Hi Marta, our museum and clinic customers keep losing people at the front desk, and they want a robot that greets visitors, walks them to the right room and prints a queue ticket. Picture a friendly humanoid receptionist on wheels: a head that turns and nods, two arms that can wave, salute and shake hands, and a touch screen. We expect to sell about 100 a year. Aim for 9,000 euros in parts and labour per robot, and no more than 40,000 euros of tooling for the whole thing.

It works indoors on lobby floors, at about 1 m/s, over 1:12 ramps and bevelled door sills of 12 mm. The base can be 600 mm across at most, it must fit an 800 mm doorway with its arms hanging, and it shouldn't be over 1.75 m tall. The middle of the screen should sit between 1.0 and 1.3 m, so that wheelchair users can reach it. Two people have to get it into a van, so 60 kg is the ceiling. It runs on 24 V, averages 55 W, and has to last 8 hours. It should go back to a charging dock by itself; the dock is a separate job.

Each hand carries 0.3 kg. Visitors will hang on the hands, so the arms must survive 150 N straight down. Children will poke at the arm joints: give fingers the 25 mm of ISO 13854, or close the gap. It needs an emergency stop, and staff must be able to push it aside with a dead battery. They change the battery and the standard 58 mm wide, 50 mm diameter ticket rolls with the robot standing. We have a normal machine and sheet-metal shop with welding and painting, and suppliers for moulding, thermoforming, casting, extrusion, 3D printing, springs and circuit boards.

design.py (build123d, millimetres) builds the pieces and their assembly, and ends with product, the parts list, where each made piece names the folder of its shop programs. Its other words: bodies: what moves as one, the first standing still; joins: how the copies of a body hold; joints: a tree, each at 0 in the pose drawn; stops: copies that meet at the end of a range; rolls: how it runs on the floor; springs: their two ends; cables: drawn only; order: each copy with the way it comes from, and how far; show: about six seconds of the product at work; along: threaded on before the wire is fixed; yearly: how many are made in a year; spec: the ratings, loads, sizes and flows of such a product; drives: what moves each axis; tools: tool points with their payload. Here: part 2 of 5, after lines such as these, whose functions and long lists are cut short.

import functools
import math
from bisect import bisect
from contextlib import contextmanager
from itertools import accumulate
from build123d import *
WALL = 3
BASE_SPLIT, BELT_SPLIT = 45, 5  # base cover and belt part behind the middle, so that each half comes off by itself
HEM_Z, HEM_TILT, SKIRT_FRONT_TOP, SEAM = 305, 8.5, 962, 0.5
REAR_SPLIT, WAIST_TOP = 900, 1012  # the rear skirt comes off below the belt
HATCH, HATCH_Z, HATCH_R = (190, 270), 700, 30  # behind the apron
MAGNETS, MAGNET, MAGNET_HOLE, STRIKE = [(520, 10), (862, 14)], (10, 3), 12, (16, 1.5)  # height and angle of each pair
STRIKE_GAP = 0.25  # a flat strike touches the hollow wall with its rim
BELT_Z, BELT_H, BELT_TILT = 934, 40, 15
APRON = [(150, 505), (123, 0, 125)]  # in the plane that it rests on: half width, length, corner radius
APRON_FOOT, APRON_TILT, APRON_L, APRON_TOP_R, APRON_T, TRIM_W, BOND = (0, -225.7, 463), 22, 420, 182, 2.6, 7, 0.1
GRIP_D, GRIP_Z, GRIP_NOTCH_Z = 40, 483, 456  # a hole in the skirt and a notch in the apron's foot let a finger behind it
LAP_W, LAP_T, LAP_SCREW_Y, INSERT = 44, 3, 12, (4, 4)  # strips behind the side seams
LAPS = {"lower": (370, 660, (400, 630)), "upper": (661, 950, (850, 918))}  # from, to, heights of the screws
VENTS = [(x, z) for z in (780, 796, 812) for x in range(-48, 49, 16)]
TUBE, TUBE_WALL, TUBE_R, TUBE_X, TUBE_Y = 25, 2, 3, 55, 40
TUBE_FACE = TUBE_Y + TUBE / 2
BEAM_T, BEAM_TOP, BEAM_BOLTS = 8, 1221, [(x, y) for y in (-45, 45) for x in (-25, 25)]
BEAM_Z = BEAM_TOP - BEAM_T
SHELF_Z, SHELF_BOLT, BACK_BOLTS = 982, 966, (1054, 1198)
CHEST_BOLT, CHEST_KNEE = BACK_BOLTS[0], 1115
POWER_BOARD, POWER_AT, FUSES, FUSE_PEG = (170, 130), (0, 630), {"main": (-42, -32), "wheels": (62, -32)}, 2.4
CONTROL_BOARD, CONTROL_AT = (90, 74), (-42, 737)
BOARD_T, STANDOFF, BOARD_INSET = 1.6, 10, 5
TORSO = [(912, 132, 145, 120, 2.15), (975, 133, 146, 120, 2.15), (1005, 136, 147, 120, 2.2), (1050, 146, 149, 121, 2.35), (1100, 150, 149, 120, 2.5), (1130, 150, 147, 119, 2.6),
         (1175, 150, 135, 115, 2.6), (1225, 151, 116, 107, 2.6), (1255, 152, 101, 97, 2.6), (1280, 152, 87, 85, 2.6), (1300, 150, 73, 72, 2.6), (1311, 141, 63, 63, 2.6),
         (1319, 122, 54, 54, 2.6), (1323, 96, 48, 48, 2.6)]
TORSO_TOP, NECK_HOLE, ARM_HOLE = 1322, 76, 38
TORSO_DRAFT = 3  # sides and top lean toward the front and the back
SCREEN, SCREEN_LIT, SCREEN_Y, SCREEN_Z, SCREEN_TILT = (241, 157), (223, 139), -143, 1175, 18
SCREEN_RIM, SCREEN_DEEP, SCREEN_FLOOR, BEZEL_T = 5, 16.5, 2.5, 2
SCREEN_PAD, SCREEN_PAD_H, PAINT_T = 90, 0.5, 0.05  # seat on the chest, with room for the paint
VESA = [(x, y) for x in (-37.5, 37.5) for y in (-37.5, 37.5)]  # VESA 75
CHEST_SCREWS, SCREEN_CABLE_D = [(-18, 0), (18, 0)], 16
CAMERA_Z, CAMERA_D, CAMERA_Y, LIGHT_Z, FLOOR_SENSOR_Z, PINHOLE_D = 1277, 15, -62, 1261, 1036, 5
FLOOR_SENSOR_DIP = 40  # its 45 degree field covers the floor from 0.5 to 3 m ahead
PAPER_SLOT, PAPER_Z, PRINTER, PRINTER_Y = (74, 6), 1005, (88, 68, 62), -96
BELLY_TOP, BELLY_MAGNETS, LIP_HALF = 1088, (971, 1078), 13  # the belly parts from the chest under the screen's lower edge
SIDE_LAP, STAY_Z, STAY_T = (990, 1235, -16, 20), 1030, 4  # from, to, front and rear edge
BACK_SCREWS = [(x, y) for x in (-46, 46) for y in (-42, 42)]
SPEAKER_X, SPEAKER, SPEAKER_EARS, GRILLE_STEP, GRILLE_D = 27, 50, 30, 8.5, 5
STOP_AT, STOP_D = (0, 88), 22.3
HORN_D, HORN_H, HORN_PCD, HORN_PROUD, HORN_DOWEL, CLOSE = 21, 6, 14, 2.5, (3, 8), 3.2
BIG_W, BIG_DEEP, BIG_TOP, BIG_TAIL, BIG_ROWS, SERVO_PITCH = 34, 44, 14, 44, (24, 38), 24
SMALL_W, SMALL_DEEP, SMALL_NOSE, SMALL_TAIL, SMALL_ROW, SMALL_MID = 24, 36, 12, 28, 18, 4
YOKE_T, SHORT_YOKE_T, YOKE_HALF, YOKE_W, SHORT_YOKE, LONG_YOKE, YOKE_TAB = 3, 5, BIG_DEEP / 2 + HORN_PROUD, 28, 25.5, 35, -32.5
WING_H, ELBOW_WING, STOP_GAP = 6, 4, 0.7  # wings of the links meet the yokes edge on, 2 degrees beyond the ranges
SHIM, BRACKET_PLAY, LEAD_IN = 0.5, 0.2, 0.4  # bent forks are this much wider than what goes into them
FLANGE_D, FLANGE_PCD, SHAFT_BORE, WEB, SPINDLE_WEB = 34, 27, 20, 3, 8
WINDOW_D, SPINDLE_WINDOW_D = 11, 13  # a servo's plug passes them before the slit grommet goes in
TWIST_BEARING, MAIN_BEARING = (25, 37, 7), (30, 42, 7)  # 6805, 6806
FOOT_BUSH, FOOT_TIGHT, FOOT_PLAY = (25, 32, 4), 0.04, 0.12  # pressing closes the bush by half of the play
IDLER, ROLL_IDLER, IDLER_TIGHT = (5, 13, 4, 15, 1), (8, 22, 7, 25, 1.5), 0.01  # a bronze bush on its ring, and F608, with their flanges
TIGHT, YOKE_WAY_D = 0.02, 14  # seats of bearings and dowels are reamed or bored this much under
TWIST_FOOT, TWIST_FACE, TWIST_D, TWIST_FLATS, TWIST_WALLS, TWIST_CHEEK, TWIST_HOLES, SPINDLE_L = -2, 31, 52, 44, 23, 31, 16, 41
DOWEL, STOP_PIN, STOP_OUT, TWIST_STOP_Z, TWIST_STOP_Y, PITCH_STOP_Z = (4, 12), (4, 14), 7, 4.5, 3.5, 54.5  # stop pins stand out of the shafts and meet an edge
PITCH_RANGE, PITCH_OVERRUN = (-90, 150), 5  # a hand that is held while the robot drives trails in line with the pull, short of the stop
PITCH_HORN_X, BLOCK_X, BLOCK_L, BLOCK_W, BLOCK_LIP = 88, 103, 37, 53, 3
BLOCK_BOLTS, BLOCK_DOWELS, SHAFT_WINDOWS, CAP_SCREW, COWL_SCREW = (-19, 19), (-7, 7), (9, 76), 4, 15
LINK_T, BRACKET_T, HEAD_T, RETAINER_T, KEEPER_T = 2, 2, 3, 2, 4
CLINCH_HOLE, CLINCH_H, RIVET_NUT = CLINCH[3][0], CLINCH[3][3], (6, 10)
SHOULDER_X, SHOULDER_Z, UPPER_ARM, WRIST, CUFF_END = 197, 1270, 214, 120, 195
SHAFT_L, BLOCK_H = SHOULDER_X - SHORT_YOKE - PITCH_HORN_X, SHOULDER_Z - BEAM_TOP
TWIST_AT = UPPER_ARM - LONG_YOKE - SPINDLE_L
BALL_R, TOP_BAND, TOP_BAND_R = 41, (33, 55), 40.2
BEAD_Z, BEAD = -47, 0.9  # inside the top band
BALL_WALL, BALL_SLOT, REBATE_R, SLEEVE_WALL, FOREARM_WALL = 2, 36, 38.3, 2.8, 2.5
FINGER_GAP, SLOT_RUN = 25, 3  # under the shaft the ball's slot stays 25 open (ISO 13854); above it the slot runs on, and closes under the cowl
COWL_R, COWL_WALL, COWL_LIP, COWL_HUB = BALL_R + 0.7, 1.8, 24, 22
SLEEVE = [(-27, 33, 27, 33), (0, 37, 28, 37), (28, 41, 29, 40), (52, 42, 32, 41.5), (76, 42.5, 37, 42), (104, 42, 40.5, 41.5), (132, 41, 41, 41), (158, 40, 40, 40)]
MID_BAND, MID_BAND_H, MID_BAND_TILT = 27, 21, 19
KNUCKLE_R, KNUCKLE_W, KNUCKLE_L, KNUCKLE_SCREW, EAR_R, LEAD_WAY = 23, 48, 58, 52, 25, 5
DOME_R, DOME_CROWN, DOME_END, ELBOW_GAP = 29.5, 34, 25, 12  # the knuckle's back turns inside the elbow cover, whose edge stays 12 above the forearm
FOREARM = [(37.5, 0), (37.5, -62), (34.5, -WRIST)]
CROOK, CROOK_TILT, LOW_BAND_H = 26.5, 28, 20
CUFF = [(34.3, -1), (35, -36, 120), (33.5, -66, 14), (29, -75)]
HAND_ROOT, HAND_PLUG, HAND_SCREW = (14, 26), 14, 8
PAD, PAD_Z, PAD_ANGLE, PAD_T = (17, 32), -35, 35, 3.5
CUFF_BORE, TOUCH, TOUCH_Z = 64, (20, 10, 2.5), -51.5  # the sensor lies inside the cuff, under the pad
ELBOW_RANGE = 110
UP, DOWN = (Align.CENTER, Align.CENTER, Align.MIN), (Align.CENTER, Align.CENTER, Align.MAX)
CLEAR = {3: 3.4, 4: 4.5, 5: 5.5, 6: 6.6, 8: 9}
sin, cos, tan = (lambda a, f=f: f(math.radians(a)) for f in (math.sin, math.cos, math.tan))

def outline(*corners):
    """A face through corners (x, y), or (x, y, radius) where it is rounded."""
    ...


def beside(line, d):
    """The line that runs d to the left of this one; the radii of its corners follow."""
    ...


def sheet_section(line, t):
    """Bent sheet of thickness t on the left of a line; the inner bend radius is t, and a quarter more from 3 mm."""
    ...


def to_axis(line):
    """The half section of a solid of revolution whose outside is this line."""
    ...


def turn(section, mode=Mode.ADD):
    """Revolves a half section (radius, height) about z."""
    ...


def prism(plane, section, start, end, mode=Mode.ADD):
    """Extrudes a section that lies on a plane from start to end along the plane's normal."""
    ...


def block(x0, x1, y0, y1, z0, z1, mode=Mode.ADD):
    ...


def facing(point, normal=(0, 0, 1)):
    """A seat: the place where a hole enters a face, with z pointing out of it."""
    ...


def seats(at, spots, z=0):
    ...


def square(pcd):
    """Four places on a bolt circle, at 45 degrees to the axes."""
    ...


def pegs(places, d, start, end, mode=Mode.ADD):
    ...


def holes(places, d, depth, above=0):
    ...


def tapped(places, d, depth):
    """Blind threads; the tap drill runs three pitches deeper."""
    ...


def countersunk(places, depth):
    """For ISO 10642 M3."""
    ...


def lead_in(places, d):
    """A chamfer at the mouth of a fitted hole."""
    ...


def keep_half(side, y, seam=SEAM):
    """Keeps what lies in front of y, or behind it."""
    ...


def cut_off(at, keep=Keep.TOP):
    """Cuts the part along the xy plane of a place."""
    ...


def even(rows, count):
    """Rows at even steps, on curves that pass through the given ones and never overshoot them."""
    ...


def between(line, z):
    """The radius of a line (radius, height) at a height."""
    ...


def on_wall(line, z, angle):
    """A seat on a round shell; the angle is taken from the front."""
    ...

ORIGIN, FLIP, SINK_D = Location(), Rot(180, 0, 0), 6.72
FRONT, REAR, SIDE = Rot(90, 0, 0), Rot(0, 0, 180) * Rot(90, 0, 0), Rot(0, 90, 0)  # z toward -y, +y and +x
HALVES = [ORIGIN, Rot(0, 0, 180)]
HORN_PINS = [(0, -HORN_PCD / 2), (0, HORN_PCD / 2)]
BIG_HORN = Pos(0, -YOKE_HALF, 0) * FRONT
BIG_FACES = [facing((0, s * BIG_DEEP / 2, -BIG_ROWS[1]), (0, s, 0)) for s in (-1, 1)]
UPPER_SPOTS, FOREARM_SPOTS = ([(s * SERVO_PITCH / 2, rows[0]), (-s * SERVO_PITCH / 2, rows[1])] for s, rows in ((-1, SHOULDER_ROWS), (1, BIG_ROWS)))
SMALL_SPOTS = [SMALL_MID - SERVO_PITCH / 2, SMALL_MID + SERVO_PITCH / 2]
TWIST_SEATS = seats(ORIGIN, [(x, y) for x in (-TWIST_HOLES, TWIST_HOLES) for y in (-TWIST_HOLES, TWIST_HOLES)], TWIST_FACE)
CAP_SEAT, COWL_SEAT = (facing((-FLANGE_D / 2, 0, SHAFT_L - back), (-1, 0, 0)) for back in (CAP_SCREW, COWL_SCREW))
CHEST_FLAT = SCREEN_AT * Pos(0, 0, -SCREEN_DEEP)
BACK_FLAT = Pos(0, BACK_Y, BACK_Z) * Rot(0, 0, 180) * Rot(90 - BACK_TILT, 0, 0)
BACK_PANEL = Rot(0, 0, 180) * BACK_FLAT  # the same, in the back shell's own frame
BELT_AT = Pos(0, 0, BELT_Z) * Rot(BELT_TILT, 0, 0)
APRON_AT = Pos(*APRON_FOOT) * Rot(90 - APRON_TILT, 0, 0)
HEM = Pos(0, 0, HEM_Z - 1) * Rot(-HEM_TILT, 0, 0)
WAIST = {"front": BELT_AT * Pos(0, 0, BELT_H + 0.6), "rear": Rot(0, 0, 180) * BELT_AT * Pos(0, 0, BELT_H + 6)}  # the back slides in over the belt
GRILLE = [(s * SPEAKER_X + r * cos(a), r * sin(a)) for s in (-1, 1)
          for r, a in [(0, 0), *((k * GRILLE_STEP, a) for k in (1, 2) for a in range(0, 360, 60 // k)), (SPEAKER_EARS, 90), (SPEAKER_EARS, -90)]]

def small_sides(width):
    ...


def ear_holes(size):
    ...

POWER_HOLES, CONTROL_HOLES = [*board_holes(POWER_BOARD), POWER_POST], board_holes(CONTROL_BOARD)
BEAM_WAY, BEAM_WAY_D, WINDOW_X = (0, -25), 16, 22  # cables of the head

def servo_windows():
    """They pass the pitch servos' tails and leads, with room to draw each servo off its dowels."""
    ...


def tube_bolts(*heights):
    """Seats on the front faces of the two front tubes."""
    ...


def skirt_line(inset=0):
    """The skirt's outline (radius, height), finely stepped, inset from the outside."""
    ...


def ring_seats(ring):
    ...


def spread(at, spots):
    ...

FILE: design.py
def board(size, screws):
    with BuildPart() as bare:
        with BuildSketch():
            RectangleRounded(*size, 3)
        extrude(amount=BOARD_T)
        holes(seats(ORIGIN, screws, BOARD_T), 3.2, BOARD_T)
    return bare.part


def make_power_board():
    with BuildPart() as power:
        add(board(POWER_BOARD, POWER_HOLES))
        holes(seats(ORIGIN, FUSES.values(), BOARD_T), FUSE_PEG, BOARD_T)
    return power.part


def make_controller_board():
    return board(CONTROL_BOARD, CONTROL_HOLES)


# ================================================================ skirt, apron and belt
@functools.cache
def skirt_body(inset):
    return Solid.make_loft([Wire.make_circle(r, Plane((0, 0, z), x_dir=(0, 1, 0))) for r, z in skirt_line(inset)[::15]])


def seam_seats(heights):
    """Seats beside the seams of a half that faces the front."""
    return [on_wall(skirt_line(), z, s * math.degrees(math.acos(LAP_SCREW_Y / between(skirt_line(), z)))) for z in heights for s in (-1, 1)]


SKIRT_SCREWS, SEAM_HEIGHTS = ring_seats("lower") + ring_seats("upper"), [z for *_, heights in LAPS.values() for z in heights]
REAR_SCREWS, WAIST_SCREWS = SKIRT_SCREWS + seam_seats(SEAM_HEIGHTS[:-1]), ring_seats("waist") + seam_seats(SEAM_HEIGHTS[-1:])
GRIP_SEAT, GRIP_NOTCH = (on_wall(skirt_line(), z, 0) * Pos(0, 0, WALL + 1) for z in (GRIP_Z, GRIP_NOTCH_Z))
MAGNET_SEATS = [on_wall(skirt_line(), z, s * angle) for z, angle in MAGNETS for s in (-1, 1)]
VENT_SEATS, VENT_D = [on_wall(skirt_line(), z, x * 0.32) for x, z in VENTS], 8


def skirt_half(low, top):
    with BuildPart() as half:
        add(skirt_body(0))
        add(skirt_body(WALL), mode=Mode.SUBTRACT)
        block(-400, 400, -SEAM, 400, 0, 1200, Mode.SUBTRACT)
        cut_off(Pos(0, 0, low))
        cut_off(Pos(0, 0, top), Keep.BOTTOM)
    return half.part


def hatch_face(less=0):
    with BuildSketch() as hatch:
        with Locations((0, HATCH_Z)):
            RectangleRounded(HATCH[0] - 2 * less, HATCH[1] - 2 * less, max(HATCH_R - less, 12))
    return hatch.sketch.face()


def make_front_skirt():
    """The computers are reached through its hatch, which the apron covers."""
    with BuildPart() as skirt:
        add(skirt_half(HEM_Z, SKIRT_FRONT_TOP))
        cut_off(HEM)
        prism(Plane.XZ, hatch_face(), 50, 300, Mode.SUBTRACT)
        countersunk(SKIRT_SCREWS, 2 * WALL)
        holes(MAGNET_SEATS, MAGNET_HOLE, 2 * WALL, 1)
        holes([GRIP_SEAT], GRIP_D, 4 * WALL)
    return skirt.part


def make_rear_skirt():
    """Screwed to the rings and to the laps; behind it lie the boards, the fuses and the deck."""
    with BuildPart() as skirt:
        add(skirt_half(HEM_Z, REAR_SPLIT - SEAM))
        countersunk(REAR_SCREWS, 2 * WALL)
        holes(VENT_SEATS, VENT_D, 2 * WALL, 1)
    return skirt.part


def make_waist_panel():
    with BuildPart() as panel:
        add(skirt_half(REAR_SPLIT + SEAM, WAIST_TOP))
        countersunk(WAIST_SCREWS, 2 * WALL)
    return panel.part


def skirt_lap(lap):
    """Bonded in the front skirt; with the rear halves screwed to it the skirt is one closed cone. Its bosses serve either side."""
    low, high, heights = LAPS[lap]
    front = seam_seats(heights)
    bosses = front[1::2] + [HALVES[1] * at for at in front[::2]]
    with BuildPart() as strip:
        add(skirt_body(WALL + BOND))
        block(0, 300, -LAP_W / 2, LAP_W / 2, low, high, Mode.INTERSECT)
        add(skirt_body(WALL + BOND + LAP_T), mode=Mode.SUBTRACT)
        pegs(bosses, INSERT[0] + 6, -WALL - 2 * LAP_T, -WALL - 1)
        holes(bosses, INSERT[0], WALL + 2 * LAP_T)
    return strip.part


def make_lower_lap():
    return skirt_lap("lower")


def make_upper_lap():
    return skirt_lap("upper")


def make_magnet_strike():
    with BuildPart() as strike:
        Cylinder(STRIKE[0] / 2, STRIKE[1], align=UP)
    return strike.part


def both_sides(half):
    return [(-x, *rest) for x, *rest in half] + half[::-1]


def apron_face(more=0):
    """Its top follows the belt."""
    return (outline(*beside(both_sides(APRON), -more)) - Face(Wire.make_circle(APRON_TOP_R, Plane((0, APRON_L + APRON_TOP_R))))).face()


def make_apron():
    with BuildPart() as apron:
        prism(Plane.XY, apron_face(), 0, 200)
        with Locations(APRON_AT.inverse()):
            add(skirt_body(-BOND - APRON_T), mode=Mode.INTERSECT)
            add(skirt_body(-BOND), mode=Mode.SUBTRACT)
        holes([APRON_AT.inverse() * GRIP_NOTCH], GRIP_D, 4 * WALL)
    return apron.part


def make_apron_trim():
    with BuildPart() as trim:
        prism(Plane.XY, apron_face(TRIM_W), -10, 200)
        prism(Plane.XY, outline(*beside(both_sides(APRON), -0.3)), -0.3, 200, Mode.SUBTRACT)
        with Locations(APRON_AT.inverse()):
            add(skirt_body(-BOND - APRON_T - 0.4), mode=Mode.INTERSECT)
            add(skirt_body(-BOND), mode=Mode.SUBTRACT)
        holes([APRON_AT.inverse() * GRIP_SEAT], GRIP_D, 4 * WALL)
    return trim.part


def belt_half(side):
    """z = 0 is its lower edge."""
    with BuildPart() as belt:
        with Locations(BELT_AT.inverse()):
            add(skirt_body(-BOND - WALL))
            add(skirt_body(-BOND), mode=Mode.SUBTRACT)
        block(-200, 200, -200, 200, 0, BELT_H, Mode.INTERSECT)
        keep_half(side, BELT_SPLIT, SEAM / 2)
    return belt.part


def make_belt():
    return belt_half("front")


def make_rear_belt():
    return belt_half("rear")


# ================================================================ chest
@functools.cache
def torso_rows(inset):
    """Rows of the torso at even steps, inset square to its surface."""
    fine = even(TORSO, 233)
    wide, front, back = (beside([(row[k], row[0]) for row in fine], inset) for k in (1, 2, 3))
    levels = [z for _, z in wide[:-1]] + [TORSO[-1][0] - inset]
    fuller = [n + inset * (1 - 2 ** (1 / n - 0.5)) * n * n / math.log(2) * 2 / (half + deep) for _, half, deep, _, n in fine]  # keeps the wall even at the corners
    return [(z, wide[k][0], between(front, z), between(back, z), fuller[k]) for k, z in enumerate(levels)][::8]


def torso_section(z, half, deep, n, past):
    """Half a section, full by n, that leans in by the draft and flares on past the parting."""
    lean, turns = deep * tan(TORSO_DRAFT), [k * 180 / 400 for k in range(401)]
    rise = [abs(sin(t)) ** (2 / n) if 0 < t < 180 else 0 for t in turns]
    fine = [Vector((half - lean * r) * math.copysign(abs(cos(t)) ** (2 / n), cos(t)), -deep * r, z) for t, r in zip(turns, rise)]
    run = [0, *accumulate((b - a).length for a, b in zip(fine, fine[1:]))]
    spots = [(bisect(run, s := run[-1] * k / 16) - 1, s) for k in range(1, 16)]
    points = [fine[0], *(fine[i] + (fine[i + 1] - fine[i]) * ((s - run[i]) / (run[i + 1] - run[i])) for i, s in spots), fine[-1]]
    ways = [Vector(-lean, way * deep, 0).normalized() * (run[-1] / 16) for way in (-1, 1)]
    curve = Edge.make_spline(points, ways, parameters=list(range(17)), scale=False)
    return Wire([curve, *Wire.make_polygon([fine[-1], (-half - past / 5, past, z), (half + past / 5, past, z), fine[0]], close=False).edges()])


@functools.cache
def torso_body(side, inset):
    """The front or the rear half, facing -y, with its flat panel."""
    column, flat = (2, CHEST_FLAT) if side == "front" else (3, BACK_PANEL)
    with BuildPart() as half:
        add(Solid.make_loft([torso_section(row[0], row[1], row[column], row[4], 10 + inset) for row in torso_rows(inset)]))
        cut_off(Pos(0, 0, TORSO_TOP - inset) * Rot(TORSO_DRAFT, 0, 0), Keep.BOTTOM)
        cut_off(flat * Pos(0, 0, -inset), Keep.BOTTOM)
    return half.part


ARM_SEATS = [facing((s * (SHOULDER_X - BALL_R), 0, SHOULDER_Z), (s, 0, 0)) for s in (-1, 1)]
NECK_SEAT = Pos(0, 0, TORSO_TOP)
CHEST_FRONT = [(deep, z) for z, _, deep, *_ in TORSO]
FLOOR_SENSOR_AT = Pos(0, -between(CHEST_FRONT, FLOOR_SENSOR_Z), FLOOR_SENSOR_Z) * Rot(90 + FLOOR_SENSOR_DIP, 0, 0)
CHEST_HOLES = [(facing((0, -between(CHEST_FRONT, z) - 3, z), (0, -1, 0)), d) for z, d in ((CAMERA_Z, CAMERA_D), (LIGHT_Z, PINHOLE_D))]
FLOOR_SENSOR_SEAT = FLOOR_SENSOR_AT * Pos(0, 0, 3)
BELLY_SEATS = [facing((0, WALL + STRIKE_GAP - between(CHEST_FRONT, z), z), (0, 1, 0)) for z in BELLY_MAGNETS]  # inside the belly, for the strikes
MAGNET_BACK = STRIKE[1] + BOND + MAGNET[1]
SCREEN_CABLE = (0, -24)


def torso_shell(side):
    with BuildPart() as shell:
        add(torso_body(side, 0))
        add(torso_body(side, WALL), mode=Mode.SUBTRACT)
        block(-200, 200, -SEAM, 50, 0, 1400, Mode.SUBTRACT)
        cut_off(WAIST[side])
        holes(ARM_SEATS, ARM_HOLE, 20)
        holes([NECK_SEAT], NECK_HOLE, 2 * WALL, 1)
    return shell.part


def make_chest_shell():
    with BuildPart() as chest:
        add(torso_shell("front"))
        cut_off(Pos(0, 0, BELLY_TOP + SEAM))
        for seat, d in CHEST_HOLES:
            holes([seat], d, 18, 4)
        holes(seats(CHEST_FLAT, VESA), CLEAR[4], 2 * WALL, 1)
        holes(seats(CHEST_FLAT, [SCREEN_CABLE]), SCREEN_CABLE_D, 2 * WALL, 1)
        countersunk(seats(CHEST_FLAT, CHEST_SCREWS), 2 * WALL)
    return chest.part


def make_belly_panel():
    """The printer's door: two magnets hold it, and it is pulled off by its lower edge, which overhangs the belt."""
    with BuildPart() as belly:
        add(torso_shell("front"))
        cut_off(Pos(0, 0, BELLY_TOP), Keep.BOTTOM)
        with BuildSketch(Plane.XZ.offset(100)):
            with Locations((0, PAPER_Z)):
                SlotOverall(*PAPER_SLOT)
        extrude(amount=60, mode=Mode.SUBTRACT)
        holes([FLOOR_SENSOR_SEAT], PINHOLE_D, 18, 4)
    return belly.part


def make_chest_lip():
    """Bonded in the chest's lower edge; the belly closes on it, and on its magnet."""
    seat = BELLY_SEATS[1:]
    with BuildPart() as lip:
        add(torso_body("front", WALL + BOND))
        block(-200, 200, -200, SIDE_LAP[2] - 2, BELLY_TOP - LIP_HALF, BELLY_TOP + LIP_HALF, Mode.INTERSECT)
        add(torso_body("front", WALL + BOND + LAP_T), mode=Mode.SUBTRACT)
        pegs(seat, STRIKE[0] + 6, 0.5, MAGNET_BACK + 2)
        pegs(seat, STRIKE[0] + 2, -1, STRIKE[1] + 0.3, Mode.SUBTRACT)
        pegs(seat, MAGNET[0] + 0.2, 0, MAGNET_BACK + 0.05, Mode.SUBTRACT)
    return lip.part


def make_left_lap():
    """Bonded in the back shell; chest and belly close on it. A stay bears on the column, and a pad on the shoulder beam's end."""
    (low, high, front, rear), tube = SIDE_LAP, TUBE_X + TUBE / 2 + 0.2
    with BuildPart() as inside:
        add(HALVES[1] * torso_body("rear", WALL + BOND))
        block(0, 200, 0, 60, low, high, Mode.INTERSECT)
        mirror(about=Plane.XZ)
    with BuildPart() as lap:
        block(100, 200, front, rear, low, high)
        with Locations((-LAP_T, 0)):
            add(inside.part, mode=Mode.SUBTRACT)
        block(BLOCK_X + BLOCK_L + 0.2, 200, -12, 12, BEAM_Z - 6, BEAM_TOP + 6)
        prism(Plane.XY, outline((tube, TUBE_Y + 10, 3), (tube, TUBE_Y - 10, 3), (120, 1), (200, 1), (200, TUBE_Y + 10)), STAY_Z, STAY_Z + STAY_T)
        add(inside.part, mode=Mode.INTERSECT)
    return lap.part


def make_right_lap():
    with BuildPart() as lap:
        add(make_left_lap())
        mirror(about=Plane.YZ, mode=Mode.REPLACE)
    return lap.part


def make_back_shell():
    with BuildPart() as back:
        add(torso_shell("rear"))
        holes(seats(BACK_PANEL, GRILLE), GRILLE_D, 2 * WALL, 1)
        holes(seats(BACK_PANEL, [STOP_AT]), STOP_D, 2 * WALL, 1)
        countersunk(seats(BACK_PANEL, BACK_SCREWS), 2 * WALL)
    return back.part


def flat_y(flat, z):
    """Where the inside of a flat panel of the torso lies at a height."""
    inside = Plane(flat * Pos(0, 0, -WALL))
    return inside.origin.Y - (z - inside.origin.Z) * inside.z_dir.Z / inside.z_dir.Y


CAMERA_FEET, CAMERA_HOLES = [(-8, -80), (8, -80)], [(-17, CAMERA_Z), (17, CAMERA_Z)]


def make_chest_bracket():
    # Carries the chest shell, the screen and the camera; its lower leg falls away under the line of the screen's screws
    top, wide, narrow, inside = BEAM_TOP + BRACKET_T, TUBE_X + TUBE / 2, 47, CHEST_FLAT * Pos(0, 0, -WALL)
    knee, heel = (flat_y(CHEST_FLAT, CHEST_KNEE), CHEST_KNEE), (-TUBE_FACE - BRACKET_T, CHEST_BOLT + 15)
    leg = Plane((0, *heel), x_dir=(1, 0, 0), z_dir=(0, knee[1] - heel[1], heel[0] - knee[0]))
    with BuildPart() as bracket:
        prism(Plane.YZ, sheet_section([(-35, top), (flat_y(CHEST_FLAT, top), top), knee, heel, (heel[0], CHEST_BOLT - 8)], BRACKET_T), -wide, wide)
        prism(leg, outline(*both_sides([(wide, 30), (wide, -15), (narrow, -45), (narrow, -200)])), -30, 200, Mode.INTERSECT)
        holes(tube_bolts(CHEST_BOLT), CLEAR[4], 1, BRACKET_T)
        holes(seats(ORIGIN, BEAM_BOLTS[:2], top), CLEAR[6], BRACKET_T)
        holes(seats(inside, VESA), CLEAR[4], BRACKET_T)
        holes(seats(inside, [SCREEN_CABLE]), SCREEN_CABLE_D, BRACKET_T)
        holes(seats(inside, CHEST_SCREWS) + seats(ORIGIN, CAMERA_FEET, top), CLINCH_HOLE, BRACKET_T)
    return bracket.part


SPEAKER_HOLES = [(0, -SPEAKER_EARS), (0, SPEAKER_EARS)]
BACK_NUTS = BACK_SCREWS + [p for s in (-1, 1) for p in spread((s * SPEAKER_X, 0), SPEAKER_HOLES)]


def make_back_bracket():
    # Carries the back shell and the speakers
    low, high, wide, inside = BACK_BOLTS[0] + 15, BACK_BOLTS[1] - 15, TUBE_X + TUBE / 2, BACK_FLAT * Pos(0, 0, -WALL)
    foot = TUBE_FACE + BRACKET_T
    line = [(foot, BACK_BOLTS[0] - 8), (foot, low), (flat_y(BACK_FLAT, low), low), (flat_y(BACK_FLAT, high), high), (foot, high), (foot, BACK_BOLTS[1] + 7)]
    with BuildPart() as bracket:
        prism(Plane.YZ, sheet_section(line, BRACKET_T), -wide, wide)
        prism(Plane.XY, outline((wide, 0), (wide, 68), (54, 85), (54, 200), (-54, 200), (-54, 85), (-wide, 68), (-wide, 0)), 0, 1300, Mode.INTERSECT)
        holes([Rot(0, 0, 180) * at for at in tube_bolts(*BACK_BOLTS)], CLEAR[4], 1, BRACKET_T)
        holes(seats(inside, [(-SPEAKER_X, 0), (SPEAKER_X, 0)]), SPEAKER - 8, BRACKET_T)
        holes(seats(inside, BACK_NUTS), CLINCH_HOLE, BRACKET_T)
    return bracket.part


def make_camera_bracket():
    low = BEAM_TOP + BRACKET_T
    with BuildPart() as bracket:
        prism(Plane.YZ, sheet_section([(CAMERA_FEET[0][1] - 7, low), (CAMERA_Y + BRACKET_T, low), (CAMERA_Y + BRACKET_T, CAMERA_Z + 8)], BRACKET_T), -22, 22)
        holes(seats(ORIGIN, CAMERA_FEET, low + BRACKET_T), CLEAR[3], BRACKET_T)
        holes(seats(Pos(0, CAMERA_Y) * FRONT, CAMERA_HOLES), CLINCH_HOLE, BRACKET_T)
    return bracket.part


def make_printer_shelf():
    """A tab at its front carries the belly's lower magnet."""
    wide, tab = TUBE_X + TUBE / 2, BELLY_SEATS[0].position.Y + MAGNET_BACK
    with BuildPart() as shelf:
        prism(Plane.YZ, sheet_section([(-TUBE_FACE, SHELF_BOLT - 8), (-TUBE_FACE, SHELF_Z), (tab, SHELF_Z), (tab, BELLY_MAGNETS[0] - 7)], BRACKET_T), -wide, wide)
        prism(Plane.XY, outline(*both_sides([(wide, 0), (wide, -90), (45, PRINTER_Y - 24), (15, tab + 8), (15, tab - 1)])), 0, 1300, Mode.INTERSECT)
        holes(tube_bolts(SHELF_BOLT), CLEAR[4], 1, BRACKET_T)
        holes(seats(Pos(0, PRINTER_Y), ear_holes(PRINTER), SHELF_Z), CLINCH_HOLE, BRACKET_T)
    return shelf.part


def make_screen_housing():
    with BuildPart() as housing:
        with BuildSketch():
            RectangleRounded(SCREEN[0] + 2 * SCREEN_RIM, SCREEN[1] + 2 * SCREEN_RIM, 12)
        extrude(amount=SCREEN_PAD_H - SCREEN_DEEP)
        fillet(housing.edges().group_by(Axis.Z)[0], 5)
        fillet(housing.edges().group_by(Axis.Z)[-1], 1.5)
        with BuildSketch():
            RectangleRounded(SCREEN_PAD, SCREEN_PAD, 8)
        extrude(amount=PAINT_T - SCREEN_DEEP)
        with BuildSketch():
            RectangleRounded(SCREEN[0] + 0.6, SCREEN[1] + 0.6, 7.3)
        extrude(amount=SCREEN_FLOOR - SCREEN_DEEP, mode=Mode.SUBTRACT)
        holes(seats(ORIGIN, VESA), CLEAR[4], SCREEN_DEEP)
        holes(seats(ORIGIN, [SCREEN_CABLE]), SCREEN_CABLE_D, SCREEN_DEEP)
    return housing.part


def make_screen_bezel():
    with BuildPart() as bezel:
        with BuildSketch():
            RectangleRounded(*SCREEN, 7)
            RectangleRounded(*SCREEN_LIT, 2, mode=Mode.SUBTRACT)
        extrude(amount=BEZEL_T)
    return bezel.part


# ================================================================ shoulder beam and joint pieces
PITCH_SERVO_X = PITCH_HORN_X - YOKE_HALF
BRACKET_FEET = [(0, -SERVO_PITCH / 2), (0, SERVO_PITCH / 2)]
NECK_BRACKET, ANGLE_FOOT, BEAM_CLIP = Pos(0, SMALL_MID), 28, (80, -43)
ANGLE_PLACES = [Pos(s * PITCH_SERVO_X, 0) * Rot(0, 0, a) for s in (-1, 1) for a in (-90, 90)]
ANGLE_FEET = [(ANGLE_FOOT, y) for _, y in BRACKET_FEET]
BRACKET_ROW = BLOCK_H - BIG_ROWS[0]
SEAT_1 = BLOCK_X + BLOCK_LIP - PITCH_HORN_X  # along the shaft, from the horn
SEAT_2 = BLOCK_X + BLOCK_L - MAIN_BEARING[2] - PITCH_HORN_X
SHAFT_GROOVE = (28.6, SEAT_1 - 1.6, 1.6)  # for DIN 471 30
SHAFT = [(14.4, 0), (14.9, 0.5), (14.9, SEAT_1 - 4), (15.005, SEAT_1 - 3), (15.005, SEAT_2 + MAIN_BEARING[2]), (FLANGE_D / 2, SEAT_2 + MAIN_BEARING[2]), (FLANGE_D / 2, SHAFT_L - 0.5), (FLANGE_D / 2 - 0.5, SHAFT_L)]
FOOT_R = (FOOT_BUSH[0] - FOOT_PLAY) / 2
SPINDLE = [(FOOT_R - 0.5, TWIST_FOOT), (FOOT_R, TWIST_FOOT + 0.5), (FOOT_R, 21), (12.505, 22), (12.505, TWIST_FACE), (14, TWIST_FACE), (14, TWIST_FACE + 1), (FLANGE_D / 2, TWIST_FACE + 1),
           (FLANGE_D / 2, SPINDLE_L - 0.5), (FLANGE_D / 2 - 0.5, SPINDLE_L)]
BUSH_R, BUSH_TOP = (FOOT_BUSH[1] + FOOT_TIGHT) / 2, TWIST_FOOT + FOOT_BUSH[2]

PITCH_SWING = (PITCH_RANGE[1] - PITCH_RANGE[0]) / 2 + PITCH_OVERRUN
SPINDLE_GROOVE = (23.9, TWIST_FACE - TWIST_BEARING[2] - 1.3, 1.3)  # for DIN 471 25
KEEPER_HOLES, KEEPER_TAP, RETAINER_BORE, BRACKET_HOLE = [(24, -14), (24, 14)], 9, 34.6, 3.8
SPACER, FLANGE_TAP, SPINDLE_WINDOW, HORN_RECESS = (41.9, 38.6, SEAT_2 - SEAT_1 - MAIN_BEARING[2]), 6, 15, HORN_D + 0.2
WINDOW_SEATS = [facing((FLANGE_D / 2, 0, z), (1, 0, 0)) for z in SHAFT_WINDOWS]
SPINDLE_SEAT, TWIST_STOP_SEAT = (facing((TWIST_BEARING[0] / 2, 0, z), (1, 0, 0)) for z in (SPINDLE_WINDOW, TWIST_STOP_Z))
# Both shafts have the holes for either side; the pin stands upright in the middle of the range
PITCH_STOP_SEATS = {side: Rot(0, 0, s * sum(PITCH_RANGE) / 2) * facing((-FLANGE_D / 2, 0, PITCH_STOP_Z), (-1, 0, 0)) for side, s in (("left", 1), ("right", -1))}
# The twist housing is open toward -y, up to a floor between two heights: before the bush, for the stop pin, for the lead
TWIST_CUTS = [(-20, TWIST_FOOT, BUSH_TOP), (TWIST_STOP_Y, BUSH_TOP, SPINDLE_WINDOW - 8), (8, SPINDLE_WINDOW - 8, SPINDLE_WINDOW + 7)]
BLOCK_SEATS, DOWEL_SEATS = ([facing((BLOCK_H, y, BLOCK_L / 2), (1, 0, 0)) for y in row] for row in (BLOCK_BOLTS, BLOCK_DOWELS))
BLOCK_TAP, DOWEL_DEEP, DOWEL_SLIP, BLOCK_EYE, TWIST_EYE, TWIST_WAY = 10, 8, 4.02, 40, 34.6, 30  # the eyes pass the circlips' lugs


def make_shoulder_beam():
    end, half, mid = BLOCK_X + BLOCK_L, BLOCK_W / 2, BLOCK_X + BLOCK_L / 2
    with BuildPart() as beam:
        quarter = [(end, half + 1, 3), (PITCH_HORN_X + 4, 58, 10)]
        prism(Plane.XY, outline(*quarter, *[(-x, y, r) for x, y, r in quarter[::-1]], *[(-x, -y, r) for x, y, r in quarter], *[(x, -y, r) for x, y, r in quarter[::-1]]), 0, BEAM_T)
        top = Pos(0, 0, BEAM_T)
        holes(seats(top, BEAM_BOLTS), CLEAR[6], BEAM_T)
        for window in servo_windows():
            prism(Plane.XY, window, 0, BEAM_T, Mode.SUBTRACT)
        holes(seats(top, [BEAM_WAY]), BEAM_WAY_D, BEAM_T)
        holes(seats(top, both_sides([BEAM_CLIP])), 3, BEAM_T)  # M3
        holes(seats(top, [(x, y) for x in (-mid, mid) for y in BLOCK_BOLTS]), CLEAR[5], BEAM_T)
        dowels = seats(top, [(x, y) for x in (-mid, mid) for y in BLOCK_DOWELS])
        holes(dowels, DOWEL_SLIP, BEAM_T)  # reamed
        lead_in(dowels, DOWEL_SLIP)
        holes(seats(top * NECK_BRACKET, BRACKET_FEET) + [seat for at in ANGLE_PLACES for seat in seats(top * at, ANGLE_FEET)], 4, BEAM_T)  # M4
    return beam.part


def make_servo_bracket():
    half, high = (BIG_W + BRACKET_PLAY) / 2 + BRACKET_T, BRACKET_ROW + 6
    with BuildPart() as bracket:
        prism(Plane.XZ, sheet_section([(-half, high), (-half, 0), (half, 0), (half, high)], BRACKET_T), -19, 19)
        holes([facing((half, y, BRACKET_ROW), (1, 0, 0)) for _, y in BRACKET_FEET], BRACKET_HOLE, 2 * half)
        holes(seats(ORIGIN, BRACKET_FEET, BRACKET_T), CLEAR[4], BRACKET_T)
    return bracket.part


def make_servo_angle():
    """One on each side of a pitch servo."""
    face = (BIG_W + BRACKET_PLAY) / 2
    with BuildPart() as angle:
        prism(Plane.XZ, sheet_section([(face, BRACKET_ROW + 6), (face, 0), (ANGLE_FOOT + 6, 0)], BRACKET_T), -19, 19)
        holes([facing((face, y, BRACKET_ROW), (-1, 0, 0)) for _, y in ANGLE_FEET], BRACKET_HOLE, BRACKET_T)  # the servo finds its height on the shaft
        holes(seats(ORIGIN, ANGLE_FEET, BRACKET_T), CLEAR[4], BRACKET_T)
    return angle.part


def block_outline():
    return outline((BLOCK_H, -BLOCK_W / 2), (BLOCK_H, BLOCK_W / 2), (-BLOCK_W / 2, BLOCK_W / 2, BLOCK_W / 2), (-BLOCK_W / 2, -BLOCK_W / 2, BLOCK_W / 2))


def make_shoulder_housing():
    """Stands on its +x face; both 6806 bearings go into one bore."""
    with BuildPart() as housing:
        prism(Plane.XY, block_outline(), 0, BLOCK_L)
        r = (MAIN_BEARING[1] - TIGHT) / 2
        turn(to_axis([(BLOCK_EYE / 2, 0), (BLOCK_EYE / 2, BLOCK_LIP), (r, BLOCK_LIP), (r, BLOCK_L - 0.5), (r + 0.5, BLOCK_L)]), Mode.SUBTRACT)
        tapped(BLOCK_SEATS, 5, BLOCK_TAP)
        tapped(seats(ORIGIN, KEEPER_HOLES, BLOCK_L), 3, KEEPER_TAP)
        holes(DOWEL_SEATS, 4 - TIGHT, DOWEL_DEEP)
        holes(DOWEL_SEATS, 3.8, DOWEL_DEEP + 1)
        lead_in(DOWEL_SEATS, 4 - TIGHT)
    return housing.part


def make_shoulder_keeper():
    """Holds the outer rings in the housing against a pull on the arm; the side of the shaft's stop pin meets its two slanted edges."""
    apex = STOP_PIN[0] / 2 / sin(PITCH_SWING)
    corner = apex - 26 / tan(PITCH_SWING)
    with BuildPart() as keeper:
        with BuildSketch():
            add(outline((apex, 0), (corner, -26, 2), (30, -26, 4), (30, 26, 4), (corner, 26, 2)))
            Circle(SPACER[1] / 2, mode=Mode.SUBTRACT)
        extrude(amount=KEEPER_T)
        holes(seats(ORIGIN, KEEPER_HOLES, KEEPER_T), CLEAR[3], KEEPER_T)
    return keeper.part


def hollow_shaft(line, groove, web):
    """Dowelled and screwed to a servo's horn through its bore; the cable enters by a window."""
    length, (d, z, wide) = line[-1][1], groove
    with BuildPart() as shaft:
        turn(to_axis(line))
        turn(outline((d / 2, z), (FLANGE_D, z), (FLANGE_D, z + wide), (d / 2, z + wide)), Mode.SUBTRACT)
        holes([Pos(0, 0, length)], SHAFT_BORE, length - web)
        holes(seats(ORIGIN, square(HORN_PCD), web), CLOSE, web)
        holes(seats(ORIGIN, HORN_PINS, web), HORN_DOWEL[0] - TIGHT, web)
        tapped(seats(ORIGIN, square(FLANGE_PCD), length), 3, FLANGE_TAP)
    return shaft.part


def make_shoulder_shaft():
    with BuildPart() as shaft:
        add(hollow_shaft(SHAFT, SHAFT_GROOVE, WEB))
        holes(WINDOW_SEATS, WINDOW_D, 10)
        holes(PITCH_STOP_SEATS.values(), STOP_PIN[0] - TIGHT, 9)
        holes([CAP_SEAT, COWL_SEAT], 3, 8)  # M3
    return shaft.part


def make_spindle():
    """Its foot reaches down round the horn, so that the bearings stand far apart."""
    with BuildPart() as spindle:
        add(hollow_shaft(SPINDLE, SPINDLE_GROOVE, SPINDLE_WEB))
        holes([ORIGIN], HORN_RECESS, -TWIST_FOOT)
        holes([SPINDLE_SEAT], SPINDLE_WINDOW_D, 8, 1)
        holes([TWIST_STOP_SEAT], STOP_PIN[0] - TIGHT, STOP_PIN[1] - STOP_OUT + 0.5, 1)
        holes([TWIST_STOP_SEAT], STOP_PIN[0] - 0.2, STOP_PIN[1] - STOP_OUT + 1.5)
    return spindle.part


def make_bearing_spacer():
    with BuildPart() as spacer:
        Cylinder(SPACER[0] / 2, SPACER[2], align=UP)
        Cylinder(SPACER[1] / 2, SPACER[2], align=UP, mode=Mode.SUBTRACT)
    return spacer.part


def make_foot_bush():
    """Pressed into the twist housing first, against its shoulder; the spindle's foot runs in it."""
    with BuildPart() as bush:
        turn(to_axis([(BUSH_R - LEAD_IN, 0), (BUSH_R, LEAD_IN), (BUSH_R, FOOT_BUSH[2])]))
        holes([Pos(0, 0, FOOT_BUSH[2])], FOOT_BUSH[0], FOOT_BUSH[2])
    return bush.part


def twist_outline():
    with BuildSketch() as slab:
        Circle(TWIST_D / 2)
        Rectangle(TWIST_FLATS, TWIST_D + 2, mode=Mode.INTERSECT)
    return slab.sketch.face()


def make_twist_housing():
    """z = 0 is the horn's face. The servo lies below it between two cheeks; a bush and a 6805 bearing take the limb's bending."""
    (low, r), seat = ((size[1] - TIGHT) / 2 for size in (FOOT_BUSH, TWIST_BEARING)), TWIST_FACE - TWIST_BEARING[2]
    with BuildPart() as housing:
        prism(Plane.XY, twist_outline(), TWIST_FOOT, TWIST_FACE)
        block(-BIG_W / 2, BIG_W / 2, SMALL_MID - TWIST_CHEEK / 2, SMALL_MID + TWIST_CHEEK / 2, -TWIST_WALLS, TWIST_FOOT)
        block(-SMALL_W / 2 - 0.05, SMALL_W / 2 + 0.05, -30, 30, -TWIST_WALLS, TWIST_FOOT, Mode.SUBTRACT)
        turn(to_axis([(TWIST_WAY / 2, TWIST_FOOT - 1), (TWIST_WAY / 2, TWIST_FOOT), (low, TWIST_FOOT), (low, BUSH_TOP - 0.5), (low + 0.5, BUSH_TOP), (TWIST_EYE / 2, BUSH_TOP),
                      (TWIST_EYE / 2, seat), (r, seat), (r, TWIST_FACE - 0.5), (r + 0.5, TWIST_FACE)]), Mode.SUBTRACT)
        for floor, start, end in TWIST_CUTS:
            block(-30, 30, -30, floor, start, end, Mode.SUBTRACT)
        holes(small_sides(BIG_W), CLEAR[3], 6)
        tapped(TWIST_SEATS, 3, FLANGE_TAP)
    return housing.part


def make_twist_retainer():
    """With the spindle's circlip it keeps a pull on the limb away from the servo."""
    with BuildPart() as retainer:
        prism(Plane.XY, twist_outline(), TWIST_FACE, TWIST_FACE + RETAINER_T)
        holes([Pos(0, 0, TWIST_FACE)], RETAINER_BORE, 0, RETAINER_T)
        holes(TWIST_SEATS, CLEAR[3], 0, RETAINER_T)
    return retainer.part


def yoke(reach, t, idler, leg):
    """A U about the y axis; its bridge ends at z = reach. The horn is at -y, the flanged bearing and its shim at +y. leg: the outline of both legs."""
    (_, outside, wide, _, flange), near = idler, YOKE_HALF + t
    far = YOKE_HALF + SHIM + wide - flange
    seat, end = [facing((0, far, 0), (0, 1, 0))], min(z for _, z, *_ in leg)
    with BuildPart() as fork:
        prism(Plane.YZ, sheet_section([(far, end), (far, reach), (-near, reach), (-near, end)], t), -YOKE_W, YOKE_W)
        prism(Plane.XZ, outline(*leg), -far, near, Mode.INTERSECT)
        holes(seats(ORIGIN, square(FLANGE_PCD), reach) + seats(BIG_HORN, square(HORN_PCD), t), CLOSE, t)
        holes(seats(BIG_HORN, HORN_PINS, t), HORN_DOWEL[0] - TIGHT, t)
        holes([Pos(0, 0, reach)], YOKE_WAY_D, t)
        holes(seat, outside - IDLER_TIGHT, t)
        lead_in(seat, outside - IDLER_TIGHT)
    return fork.part


LINK_X, ROLL_WING = BIG_W / 2 + LINK_T, YOKE_W / 2 + STOP_GAP


def make_short_yoke():
    """With the arm down its edges meet the inner link's wings; with the arm out its ears meet the outer link's."""
    r = YOKE_W / 2
    return yoke(SHORT_YOKE, SHORT_YOKE_T, ROLL_IDLER, [(-r, -r, r), (LINK_X, -r), (LINK_X, 6 - r, 2), (r, 0), (r, SHORT_YOKE), (-r, SHORT_YOKE)])


def make_long_yoke():
    """The lobes at its back stop the straight elbow; the tab carries the covers."""
    r, half, lobe = 11, YOKE_W / 2, -LINK_X - 0.5
    leg = [(-r, -r, r), (r, -r, r), (r, LONG_YOKE - 14), (half, LONG_YOKE - 9), (half, LONG_YOKE), (-half, LONG_YOKE), (-half, LONG_YOKE - 9), (lobe, ELBOW_WING + 6),
           (lobe, ELBOW_WING + STOP_GAP), (-r, ELBOW_WING + STOP_GAP)]
    with BuildPart() as fork:
        add(yoke(LONG_YOKE, YOKE_T, IDLER, leg))
        prism(Plane.XY, outline((-half, -6), (-half, 6), (YOKE_TAB - 3.5, 6, 4), (YOKE_TAB - 3.5, -6, 4)), LONG_YOKE - YOKE_T, LONG_YOKE)
        holes([Pos(YOKE_TAB, 0, LONG_YOKE)], CLEAR[3], YOKE_T)
    return fork.part


def link_plate(twist_at, spots, top=-18, wing=0, nut=None, window=True):
    """Joins a hinge servo to the twist housing below it; x across, y along the limb. wing: how far its top reaches out to each side."""
    row, waist = twist_at - SMALL_ROW, max(62, spots[1][1] + 12)
    head = both_sides([(wing, top, 1), (wing, top - WING_H, 2), (18, top - WING_H - 8, 2)][::-1]) if wing else both_sides([(18, top, 4)])
    with BuildPart() as plate:
        with BuildSketch():
            add(outline(*head, (18, -waist, 10), (21, -row + 12, 10), (21, -row - 7, 4), (-14, -row - 7, 4), (-18, -waist, 10)))
            if window:
                with Locations((1, -(waist + row - 10) / 2)):
                    SlotOverall(row - 10 - waist, 16, rotation=90, mode=Mode.SUBTRACT)
        extrude(amount=LINK_T)
        holes(seats(ORIGIN, [(y, -z) for y, z in spots] + [(y, -row) for y in SMALL_SPOTS], LINK_T), CLEAR[3], LINK_T)
        if nut:
            holes([Pos(*nut, LINK_T)], CLINCH_HOLE, LINK_T)
    return plate.part


FOREARM_CLIP = (8, -72)


def make_upper_link():
    return link_plate(TWIST_AT, UPPER_SPOTS, -ROLL_WING, YOKE_HALF + SHORT_YOKE_T)


def make_forearm_link():
    return link_plate(WRIST, FOREARM_SPOTS, nut=(0, -KNUCKLE_SCREW))


def make_elbow_link():
    """The forearm's rear link; its wings meet the long yoke's lobes."""
    return link_plate(WRIST, FOREARM_SPOTS, ELBOW_WING, YOKE_HALF + YOKE_T, FOREARM_CLIP, window=False)


# ================================================================ arm covers; +x is outward at the shoulder and the crook at the elbow
def finger_gap():
    """The ball's slot runs on under the shaft, into the band."""
    end = -FLANGE_D / 2 - FINGER_GAP
    prism(Plane.YZ, outline(*both_sides([(BALL_SLOT / 2, 0), (BALL_SLOT / 2, end, 6)])), -50, 0, Mode.SUBTRACT)


def shoulder_shell(side):
    """Half of the ball; it rolls with the arm, and the shaft runs in its slot."""
    inner, end, band = BALL_R - BALL_WALL, -TOP_BAND[1] + 1, -TOP_BAND[0]
    with BuildPart() as shell:
        turn(to_axis([(REBATE_R, end), (REBATE_R, band), (TOP_BAND_R - 0.7, band), (BALL_R, -10, 60), (BALL_R, BALL_R, BALL_R)] + [(0, BALL_R)]))
        turn(to_axis([(REBATE_R - BALL_WALL, end), (REBATE_R - BALL_WALL, band + 2), (inner, -10, 60), (inner, inner, inner), (0, inner)]), Mode.SUBTRACT)
        pegs([Pos(SLOT_RUN, 0)], BALL_SLOT, 0, 50, Mode.SUBTRACT)
        block(-50, SLOT_RUN, -BALL_SLOT / 2, BALL_SLOT / 2, 0, 50, Mode.SUBTRACT)
        finger_gap()
        turn(outline((REBATE_R - BEAD, BEAD_Z - 1.2), (BALL_R, BEAD_Z - 1.2), (BALL_R, BEAD_Z + 1.2), (REBATE_R - BEAD, BEAD_Z + 1.2)), Mode.SUBTRACT)
        with BuildPart() as ribs:  # beside the servo, so that the shell can't turn on its screw
            pegs([ORIGIN], 2 * (REBATE_R - 1), end, end + 8)
            block(-LINK_X, LINK_X, *sorted((19 * side, 50 * side)), -60, 0, Mode.INTERSECT)
            block(-BIG_W / 2 - 0.15, BIG_W / 2 + 0.15, -50, 50, -60, 0, Mode.SUBTRACT)
        block(-50, 50, *sorted((0.1 * side, 50 * side)), -60, 50, Mode.INTERSECT)
        seat = [BIG_FACES[side > 0]]
        pegs(seat, 9, 0, REBATE_R - BIG_DEEP / 2 - 1)
        holes(seat, CLEAR[3], 0, 3)
        pegs(seat, 6.2, 3, 20, Mode.SUBTRACT)
    return shell.part


def make_shoulder_shell_a():
    return shoulder_shell(-1)


def make_shoulder_shell_b():
    return shoulder_shell(1)


def make_shoulder_cap():
    """Stays on the shaft and closes the slot of the ball."""
    r, neck = BALL_R - BALL_WALL - 0.7, FLANGE_D / 2 + 0.15
    seat = [Pos(-SHORT_YOKE - CAP_SCREW, 0, FLANGE_D / 2 + 2.5)]
    with BuildPart() as cap:
        Sphere(r, rotation=(90, 0, 0))
        Sphere(r - 1.8, rotation=(90, 0, 0), mode=Mode.SUBTRACT)
        with BuildPart() as saddle:
            Sphere(r - 0.9, rotation=(90, 0, 0))
            block(-50, -SHORT_YOKE - 0.2, -14, 14, 6, 50, Mode.INTERSECT)
        prism(Plane.XZ, outline((-50, 0), (0, 0), (50 * cos(50), 50 * sin(50)), (0, 50), (-50, 50)), -BALL_SLOT / 2 - 2, BALL_SLOT / 2 + 2, Mode.INTERSECT)
        pegs([Rot(0, -90, 0)], 2 * neck, 0, 50, Mode.SUBTRACT)
        holes(seat, CLEAR[3], 5)
        holes(seat, 6.2, 0, 20)
    return cap.part


COWL_SCREW_AT = Pos(-SHORT_YOKE - COWL_SCREW, 0, COWL_HUB)


def make_shoulder_cowl():
    """The ball's socket, fixed on the shaft. The end of the slot slides under its lip, 0.7 clear, and closes where no finger reaches."""
    back, shaft = COWL_R + COWL_WALL, [Rot(0, -90, 0)]
    with BuildPart() as cowl:
        Sphere(back, rotation=(90, 0, 0))
        pegs(shaft, 2 * COWL_HUB + 1, 0, back)
        block(-50, -COWL_LIP, -50, 50, 0, 50, Mode.INTERSECT)
        Sphere(COWL_R, rotation=(90, 0, 0), mode=Mode.SUBTRACT)
        pegs(shaft, FLANGE_D + 0.3, 0, 50, Mode.SUBTRACT)
        holes([COWL_SCREW_AT], CLEAR[3], 6)
        holes([COWL_SCREW_AT], 6.2, 0, 20)
    return cowl.part


def make_shoulder_band():
    """Slit toward the body; sprung open, it slides down the arm and bares the shells' screws."""
    low, high, bore = -TOP_BAND[1], -TOP_BAND[0] - 0.1, REBATE_R + 0.15
    with BuildPart() as band:
        turn(outline((bore, low), (TOP_BAND_R, low, 0.8), (TOP_BAND_R, high, 0.8), (bore, high), (bore, BEAD_Z + 1), (bore - BEAD, BEAD_Z - 0.2), (bore - BEAD, BEAD_Z - 1), (bore, BEAD_Z - 1)))
        block(-50, 0, -0.4, 0.4, low, high, Mode.SUBTRACT)
        finger_gap()
    return band.part


@functools.cache
def sleeve_body(inset):
    """The upper arm about the elbow's axis; a room runs 1 past both ends."""
    rows = even(SLEEVE, 12)
    rows[0][0], rows[-1][0] = rows[0][0] - inset / 3, rows[-1][0] + inset / 3
    ovals = [Wire([Edge.make_ellipse(half - inset + 0.01, (back + crook) / 2 - inset - 0.01, Plane(((crook - back) / 2, 0, z), x_dir=(0, 1, 0), z_dir=(0, 0, 1)))]) for z, back, crook, half in rows]
    return Solid.make_loft(ovals)


MID_BAND_AT = Pos(0, 0, MID_BAND) * Rot(0, -MID_BAND_TILT, 0)
DECK_AT, HUB_H = Rot(0, CROOK_TILT, 0) * Pos(0, 0, -CROOK), 5.5


def make_upper_arm_cover():
    """Turns with the elbow; a hub sits on the spindle's flange."""
    with BuildPart() as cover:
        add(sleeve_body(0))
        cut_off(MID_BAND_AT * Pos(0, 0, MID_BAND_H))
        with BuildPart() as rebate:
            add(sleeve_body(1.4))
            with Locations(MID_BAND_AT):
                Box(200, 200, MID_BAND_H + 3, align=UP, mode=Mode.INTERSECT)
        add(sleeve_body(SLEEVE_WALL), mode=Mode.SUBTRACT)
        with BuildPart() as hub:
            pegs([ORIGIN], FLANGE_D + 7, LONG_YOKE, LONG_YOKE + HUB_H)
            block(-50, 0, -6, 6, LONG_YOKE, LONG_YOKE + HUB_H)
            block(-4, 4, -50, 50, LONG_YOKE + 1, LONG_YOKE + HUB_H)
            pegs([Pos(YOKE_TAB, 0)], 7, LONG_YOKE, LONG_YOKE + 9)
            add(sleeve_body(2), mode=Mode.INTERSECT)
            holes([Pos(0, 0, LONG_YOKE + 9)], FLANGE_D + 0.3, 9)
            holes([Pos(YOKE_TAB, 0, LONG_YOKE + 9)], 2.3, 9)
    return cover.part


def make_upper_arm_band():
    with BuildPart() as band:
        add(sleeve_body(-0.5))
        with Locations(MID_BAND_AT * Pos(0, 0, 0.05)):
            Box(200, 200, MID_BAND_H - 0.1, align=UP, mode=Mode.INTERSECT)
        add(sleeve_body(1.25), mode=Mode.SUBTRACT)
    return band.part


def elbow_side(r):
    """What the forearm's top leaves free, from straight to fully bent; behind the round ears it leaves a finger's gap as well."""
    a, b, back = -CROOK_TILT, ELBOW_RANGE - CROOK_TILT, r - EAR_R + CROOK - ELBOW_GAP
    rear, crook = (back * sin(a), -back * cos(a)), (r * sin(b), -r * cos(b))
    with BuildSketch() as side:
        add(outline((rear[0] - 100 * cos(a), rear[1] - 100 * sin(a)), rear, crook, (crook[0] + 100 * cos(b), crook[1] + 100 * sin(b)), (-90, 90)))
        Circle(r)
    return side.sketch.face()


def dome_plan(more=0):
    """The knuckle's crowned back, seen along the limb."""
    with BuildSketch() as plan:
        Circle(DOME_CROWN + more)
        with Locations((-DOME_R - more, 0)):
            Rectangle(DOME_R + more, KNUCKLE_W + 2 * more, align=(Align.MIN, Align.CENTER), mode=Mode.INTERSECT)
    return plan.sketch.face()


ELBOW_LUG = (LONG_YOKE - YOKE_T - 2.5, LONG_YOKE - YOKE_T)
ELBOW_SCREW_AT = Pos(YOKE_TAB, 0, ELBOW_LUG[0]) * FLIP


def make_elbow_cover():
    """Two ears hide the yoke; the knuckle swings between them, and its dome turns 0.6 inside the rear edge. A forked lug on two posts is screwed under the yoke's tab."""
    r = CLEAR[3] / 2
    with BuildPart() as cover:
        add(sleeve_body(0))
        prism(Plane.XZ, elbow_side(EAR_R), -50, 50, Mode.INTERSECT)
        with BuildPart(mode=Mode.SUBTRACT) as room:
            add(sleeve_body(SLEEVE_WALL))
            prism(Plane.XZ, elbow_side(EAR_R - 2.2), -50, 50, Mode.INTERSECT)
        cut_off(MID_BAND_AT, Keep.BOTTOM)
        with BuildPart() as boss:
            block(-50, -DOME_R, -7, 7, -10, LONG_YOKE)
            add(sleeve_body(1), mode=Mode.INTERSECT)
            prism(Plane.XZ, elbow_side(EAR_R - 1), -50, 50, Mode.INTERSECT)
            cut_off(MID_BAND_AT, Keep.BOTTOM)
            block(YOKE_TAB - 3.5, -DOME_R, -6, 6, *ELBOW_LUG)
            for s in (-1, 1):
                block(YOKE_TAB - 3.5, -DOME_R, *sorted((s * 3, s * 6)), 10, ELBOW_LUG[0])
        prism(Plane.XY, dome_plan(0.6), -60, 60, Mode.SUBTRACT)
        block(-1, 60, -KNUCKLE_W / 2 - 0.6, KNUCKLE_W / 2 + 0.6, -60, 60, Mode.SUBTRACT)
        prism(Plane.XY, outline((0, r), (YOKE_TAB - r, r, r), (YOKE_TAB - r, -r, r), (0, -r)), *ELBOW_LUG, Mode.SUBTRACT)
        holes([ELBOW_SCREW_AT], 5.8, 0, 60)
    return cover.part


KNUCKLE_SEAT = facing((KNUCKLE_R, 0, -KNUCKLE_SCREW), (1, 0, 0))


def make_knuckle():
    """A hood over the elbow servo, with a dome that fills the back of the bent elbow. Its cheeks are slotted for the horn and the wings; the lead slides in a channel."""
    r, channel = KNUCKLE_R, KNUCKLE_R + 1.2
    with BuildPart() as knuckle:
        with BuildPart() as dome:
            prism(Plane.XY, dome_plan(), -30, 0)
            revolve(dome_plan(), Axis.Y, 90 + DOME_END)
            cut_off(DECK_AT * Pos(0, 0, 0.3))
        arch = [(r, -KNUCKLE_L), (r, r, r), (-r, r, r), (-r, -KNUCKLE_L)]
        prism(Plane.XZ, outline(*arch), -KNUCKLE_W / 2, KNUCKLE_W / 2)
        prism(Plane.XZ, outline(*beside(arch, 2)), -BIG_DEEP / 2 - 0.3, BIG_DEEP / 2 + 0.3, Mode.SUBTRACT)
        prism(Plane.XZ, outline((11, -KNUCKLE_L), (11, 11, 11), (-11, 11, 11), (-11, -KNUCKLE_L)), -KNUCKLE_W, KNUCKLE_W, Mode.SUBTRACT)
        block(-LINK_X - 0.3, 0, -KNUCKLE_W, KNUCKLE_W, -KNUCKLE_L, ELBOW_WING + 0.3, Mode.SUBTRACT)
        for s in (-1, 1):
            block(*sorted((s * LINK_X, s * r)), -8, 8, -KNUCKLE_L, 12 - KNUCKLE_L)
        block(-r, 0, 8, KNUCKLE_W, -KNUCKLE_L, -30, Mode.SUBTRACT)  # the lead comes round to its plug here
        prism(Plane.XZ, outline((-channel, -KNUCKLE_L), (-channel, channel, channel), (0, channel), (0, -KNUCKLE_L)), -LEAD_WAY / 2, LEAD_WAY / 2, Mode.SUBTRACT)
        block(-12, 16, -LEAD_WAY / 2, LEAD_WAY / 2, 0, 40, Mode.SUBTRACT)
        countersunk([KNUCKLE_SEAT], 5)
    return knuckle.part


WRIST_AT = Pos(0, 0, -WRIST) * Rot(0, 180, 0)


def make_forearm_cover():
    """Its lower end runs on inside the cuff; screwed under the wrist's housing, it retains the bearing."""
    r, end, floor = FOREARM[0][0], -WRIST - TWIST_FACE - 3, -WRIST - TWIST_FACE
    with BuildPart() as cover:
        turn(to_axis([(30, end), (30, -WRIST - 0.2), (FOREARM[2][0], -WRIST - 0.2), (*FOREARM[1], 300), FOREARM[0]]))
        cut_off(DECK_AT, Keep.BOTTOM)
        with BuildPart(mode=Mode.SUBTRACT) as rebate:
            pegs([ORIGIN], 2 * r + 4, -100, 0)
            holes([ORIGIN], 2 * r - 3, 100)
            cut_off(DECK_AT * Pos(0, 0, -LOW_BAND_H))
        with BuildPart(mode=Mode.SUBTRACT) as room:
            turn(to_axis([(27.5, floor), (27.5, -WRIST + 1.8), (FOREARM[2][0] - FOREARM_WALL, -WRIST + 1.8), (r - 3.5, FOREARM[1][1] - 12), (r - 3.5, 0)]))
            cut_off(DECK_AT * Pos(0, 0, -2), Keep.BOTTOM)
        with BuildSketch():
            Rectangle(2 * KNUCKLE_R + 0.6, 2 * r)
            with Locations((-KNUCKLE_R, 0)):  # under the dome, for the lead and its clip
                Rectangle(6, 40)
            Circle(r - 3.7, mode=Mode.INTERSECT)
        extrude(amount=-KNUCKLE_L, mode=Mode.SUBTRACT)
        holes([Pos(0, 0, floor)], RETAINER_BORE, 3)
        holes([WRIST_AT * at for at in TWIST_SEATS], CLEAR[3], 0, 3)
    return cover.part


def make_forearm_band():
    with BuildPart() as band:
        pegs([ORIGIN], 2 * FOREARM[0][0] + 1, -100, 0)
        holes([ORIGIN], 2 * FOREARM[0][0] - 2.9, 100)
        with Locations(DECK_AT):
            Box(200, 200, LOW_BAND_H - 0.1, align=DOWN, mode=Mode.INTERSECT)
    return band.part


CUFF_L = CUFF_END - WRIST
HAND_SEAT = facing((-HAND_ROOT[0] - 3, 0, HAND_SCREW - CUFF_L), (-1, 0, 0))
TOUCH_AT = Pos(0, 0, TOUCH_Z) * Rot(0, 0, PAD_ANGLE)


def make_cuff():
    """A round sleeve that the hand plugs into; z = 0 is the wrist servo's horn."""
    with BuildPart() as cuff:
        turn(to_axis(CUFF[::-1]))
        turn(to_axis([(CUFF[0][0] - 2.5, -SPINDLE_L), (CUFF[0][0] - 2.5, 0)]), Mode.SUBTRACT)
        turn(to_axis([(CUFF_BORE / 2 - 2, HAND_PLUG - CUFF_L), (CUFF_BORE / 2, HAND_PLUG - CUFF_L + 4), (CUFF_BORE / 2, -SPINDLE_L - 3)]), Mode.SUBTRACT)
        pegs([ORIGIN], FLANGE_D + 4.3, -SPINDLE_L, 4 - SPINDLE_L)
        pegs([ORIGIN], FLANGE_D + 0.3, -SPINDLE_L, 0, Mode.SUBTRACT)
        with BuildSketch(Plane.XY.offset(-CUFF_L)):
            Ellipse(HAND_ROOT[0] + 0.3, HAND_ROOT[1] + 0.3)
        extrude(amount=HAND_PLUG + 1, mode=Mode.SUBTRACT)
        holes(seats(ORIGIN, square(FLANGE_PCD), -SPINDLE_L), CLEAR[3], 3)
        holes([Pos(0, 0, -SPINDLE_L)], 14, 3)
        holes([HAND_SEAT], CLEAR[3], 4)
        holes([HAND_SEAT], 6.2, 0, 25)
    return cuff.part


def finger(joints):
    """Tapered bones between round knuckles (x, y, z, radius)."""
    for (*a, ra), (*b, rb) in zip(joints, joints[1:]):
        along = Vector(*b) - Vector(*a)
        with Locations(facing(tuple(a), along)):
            Cone(ra - 0.3, rb - 0.3, along.length, align=UP)
            with Locations((0, 0, along.length)):
                Sphere(rb)
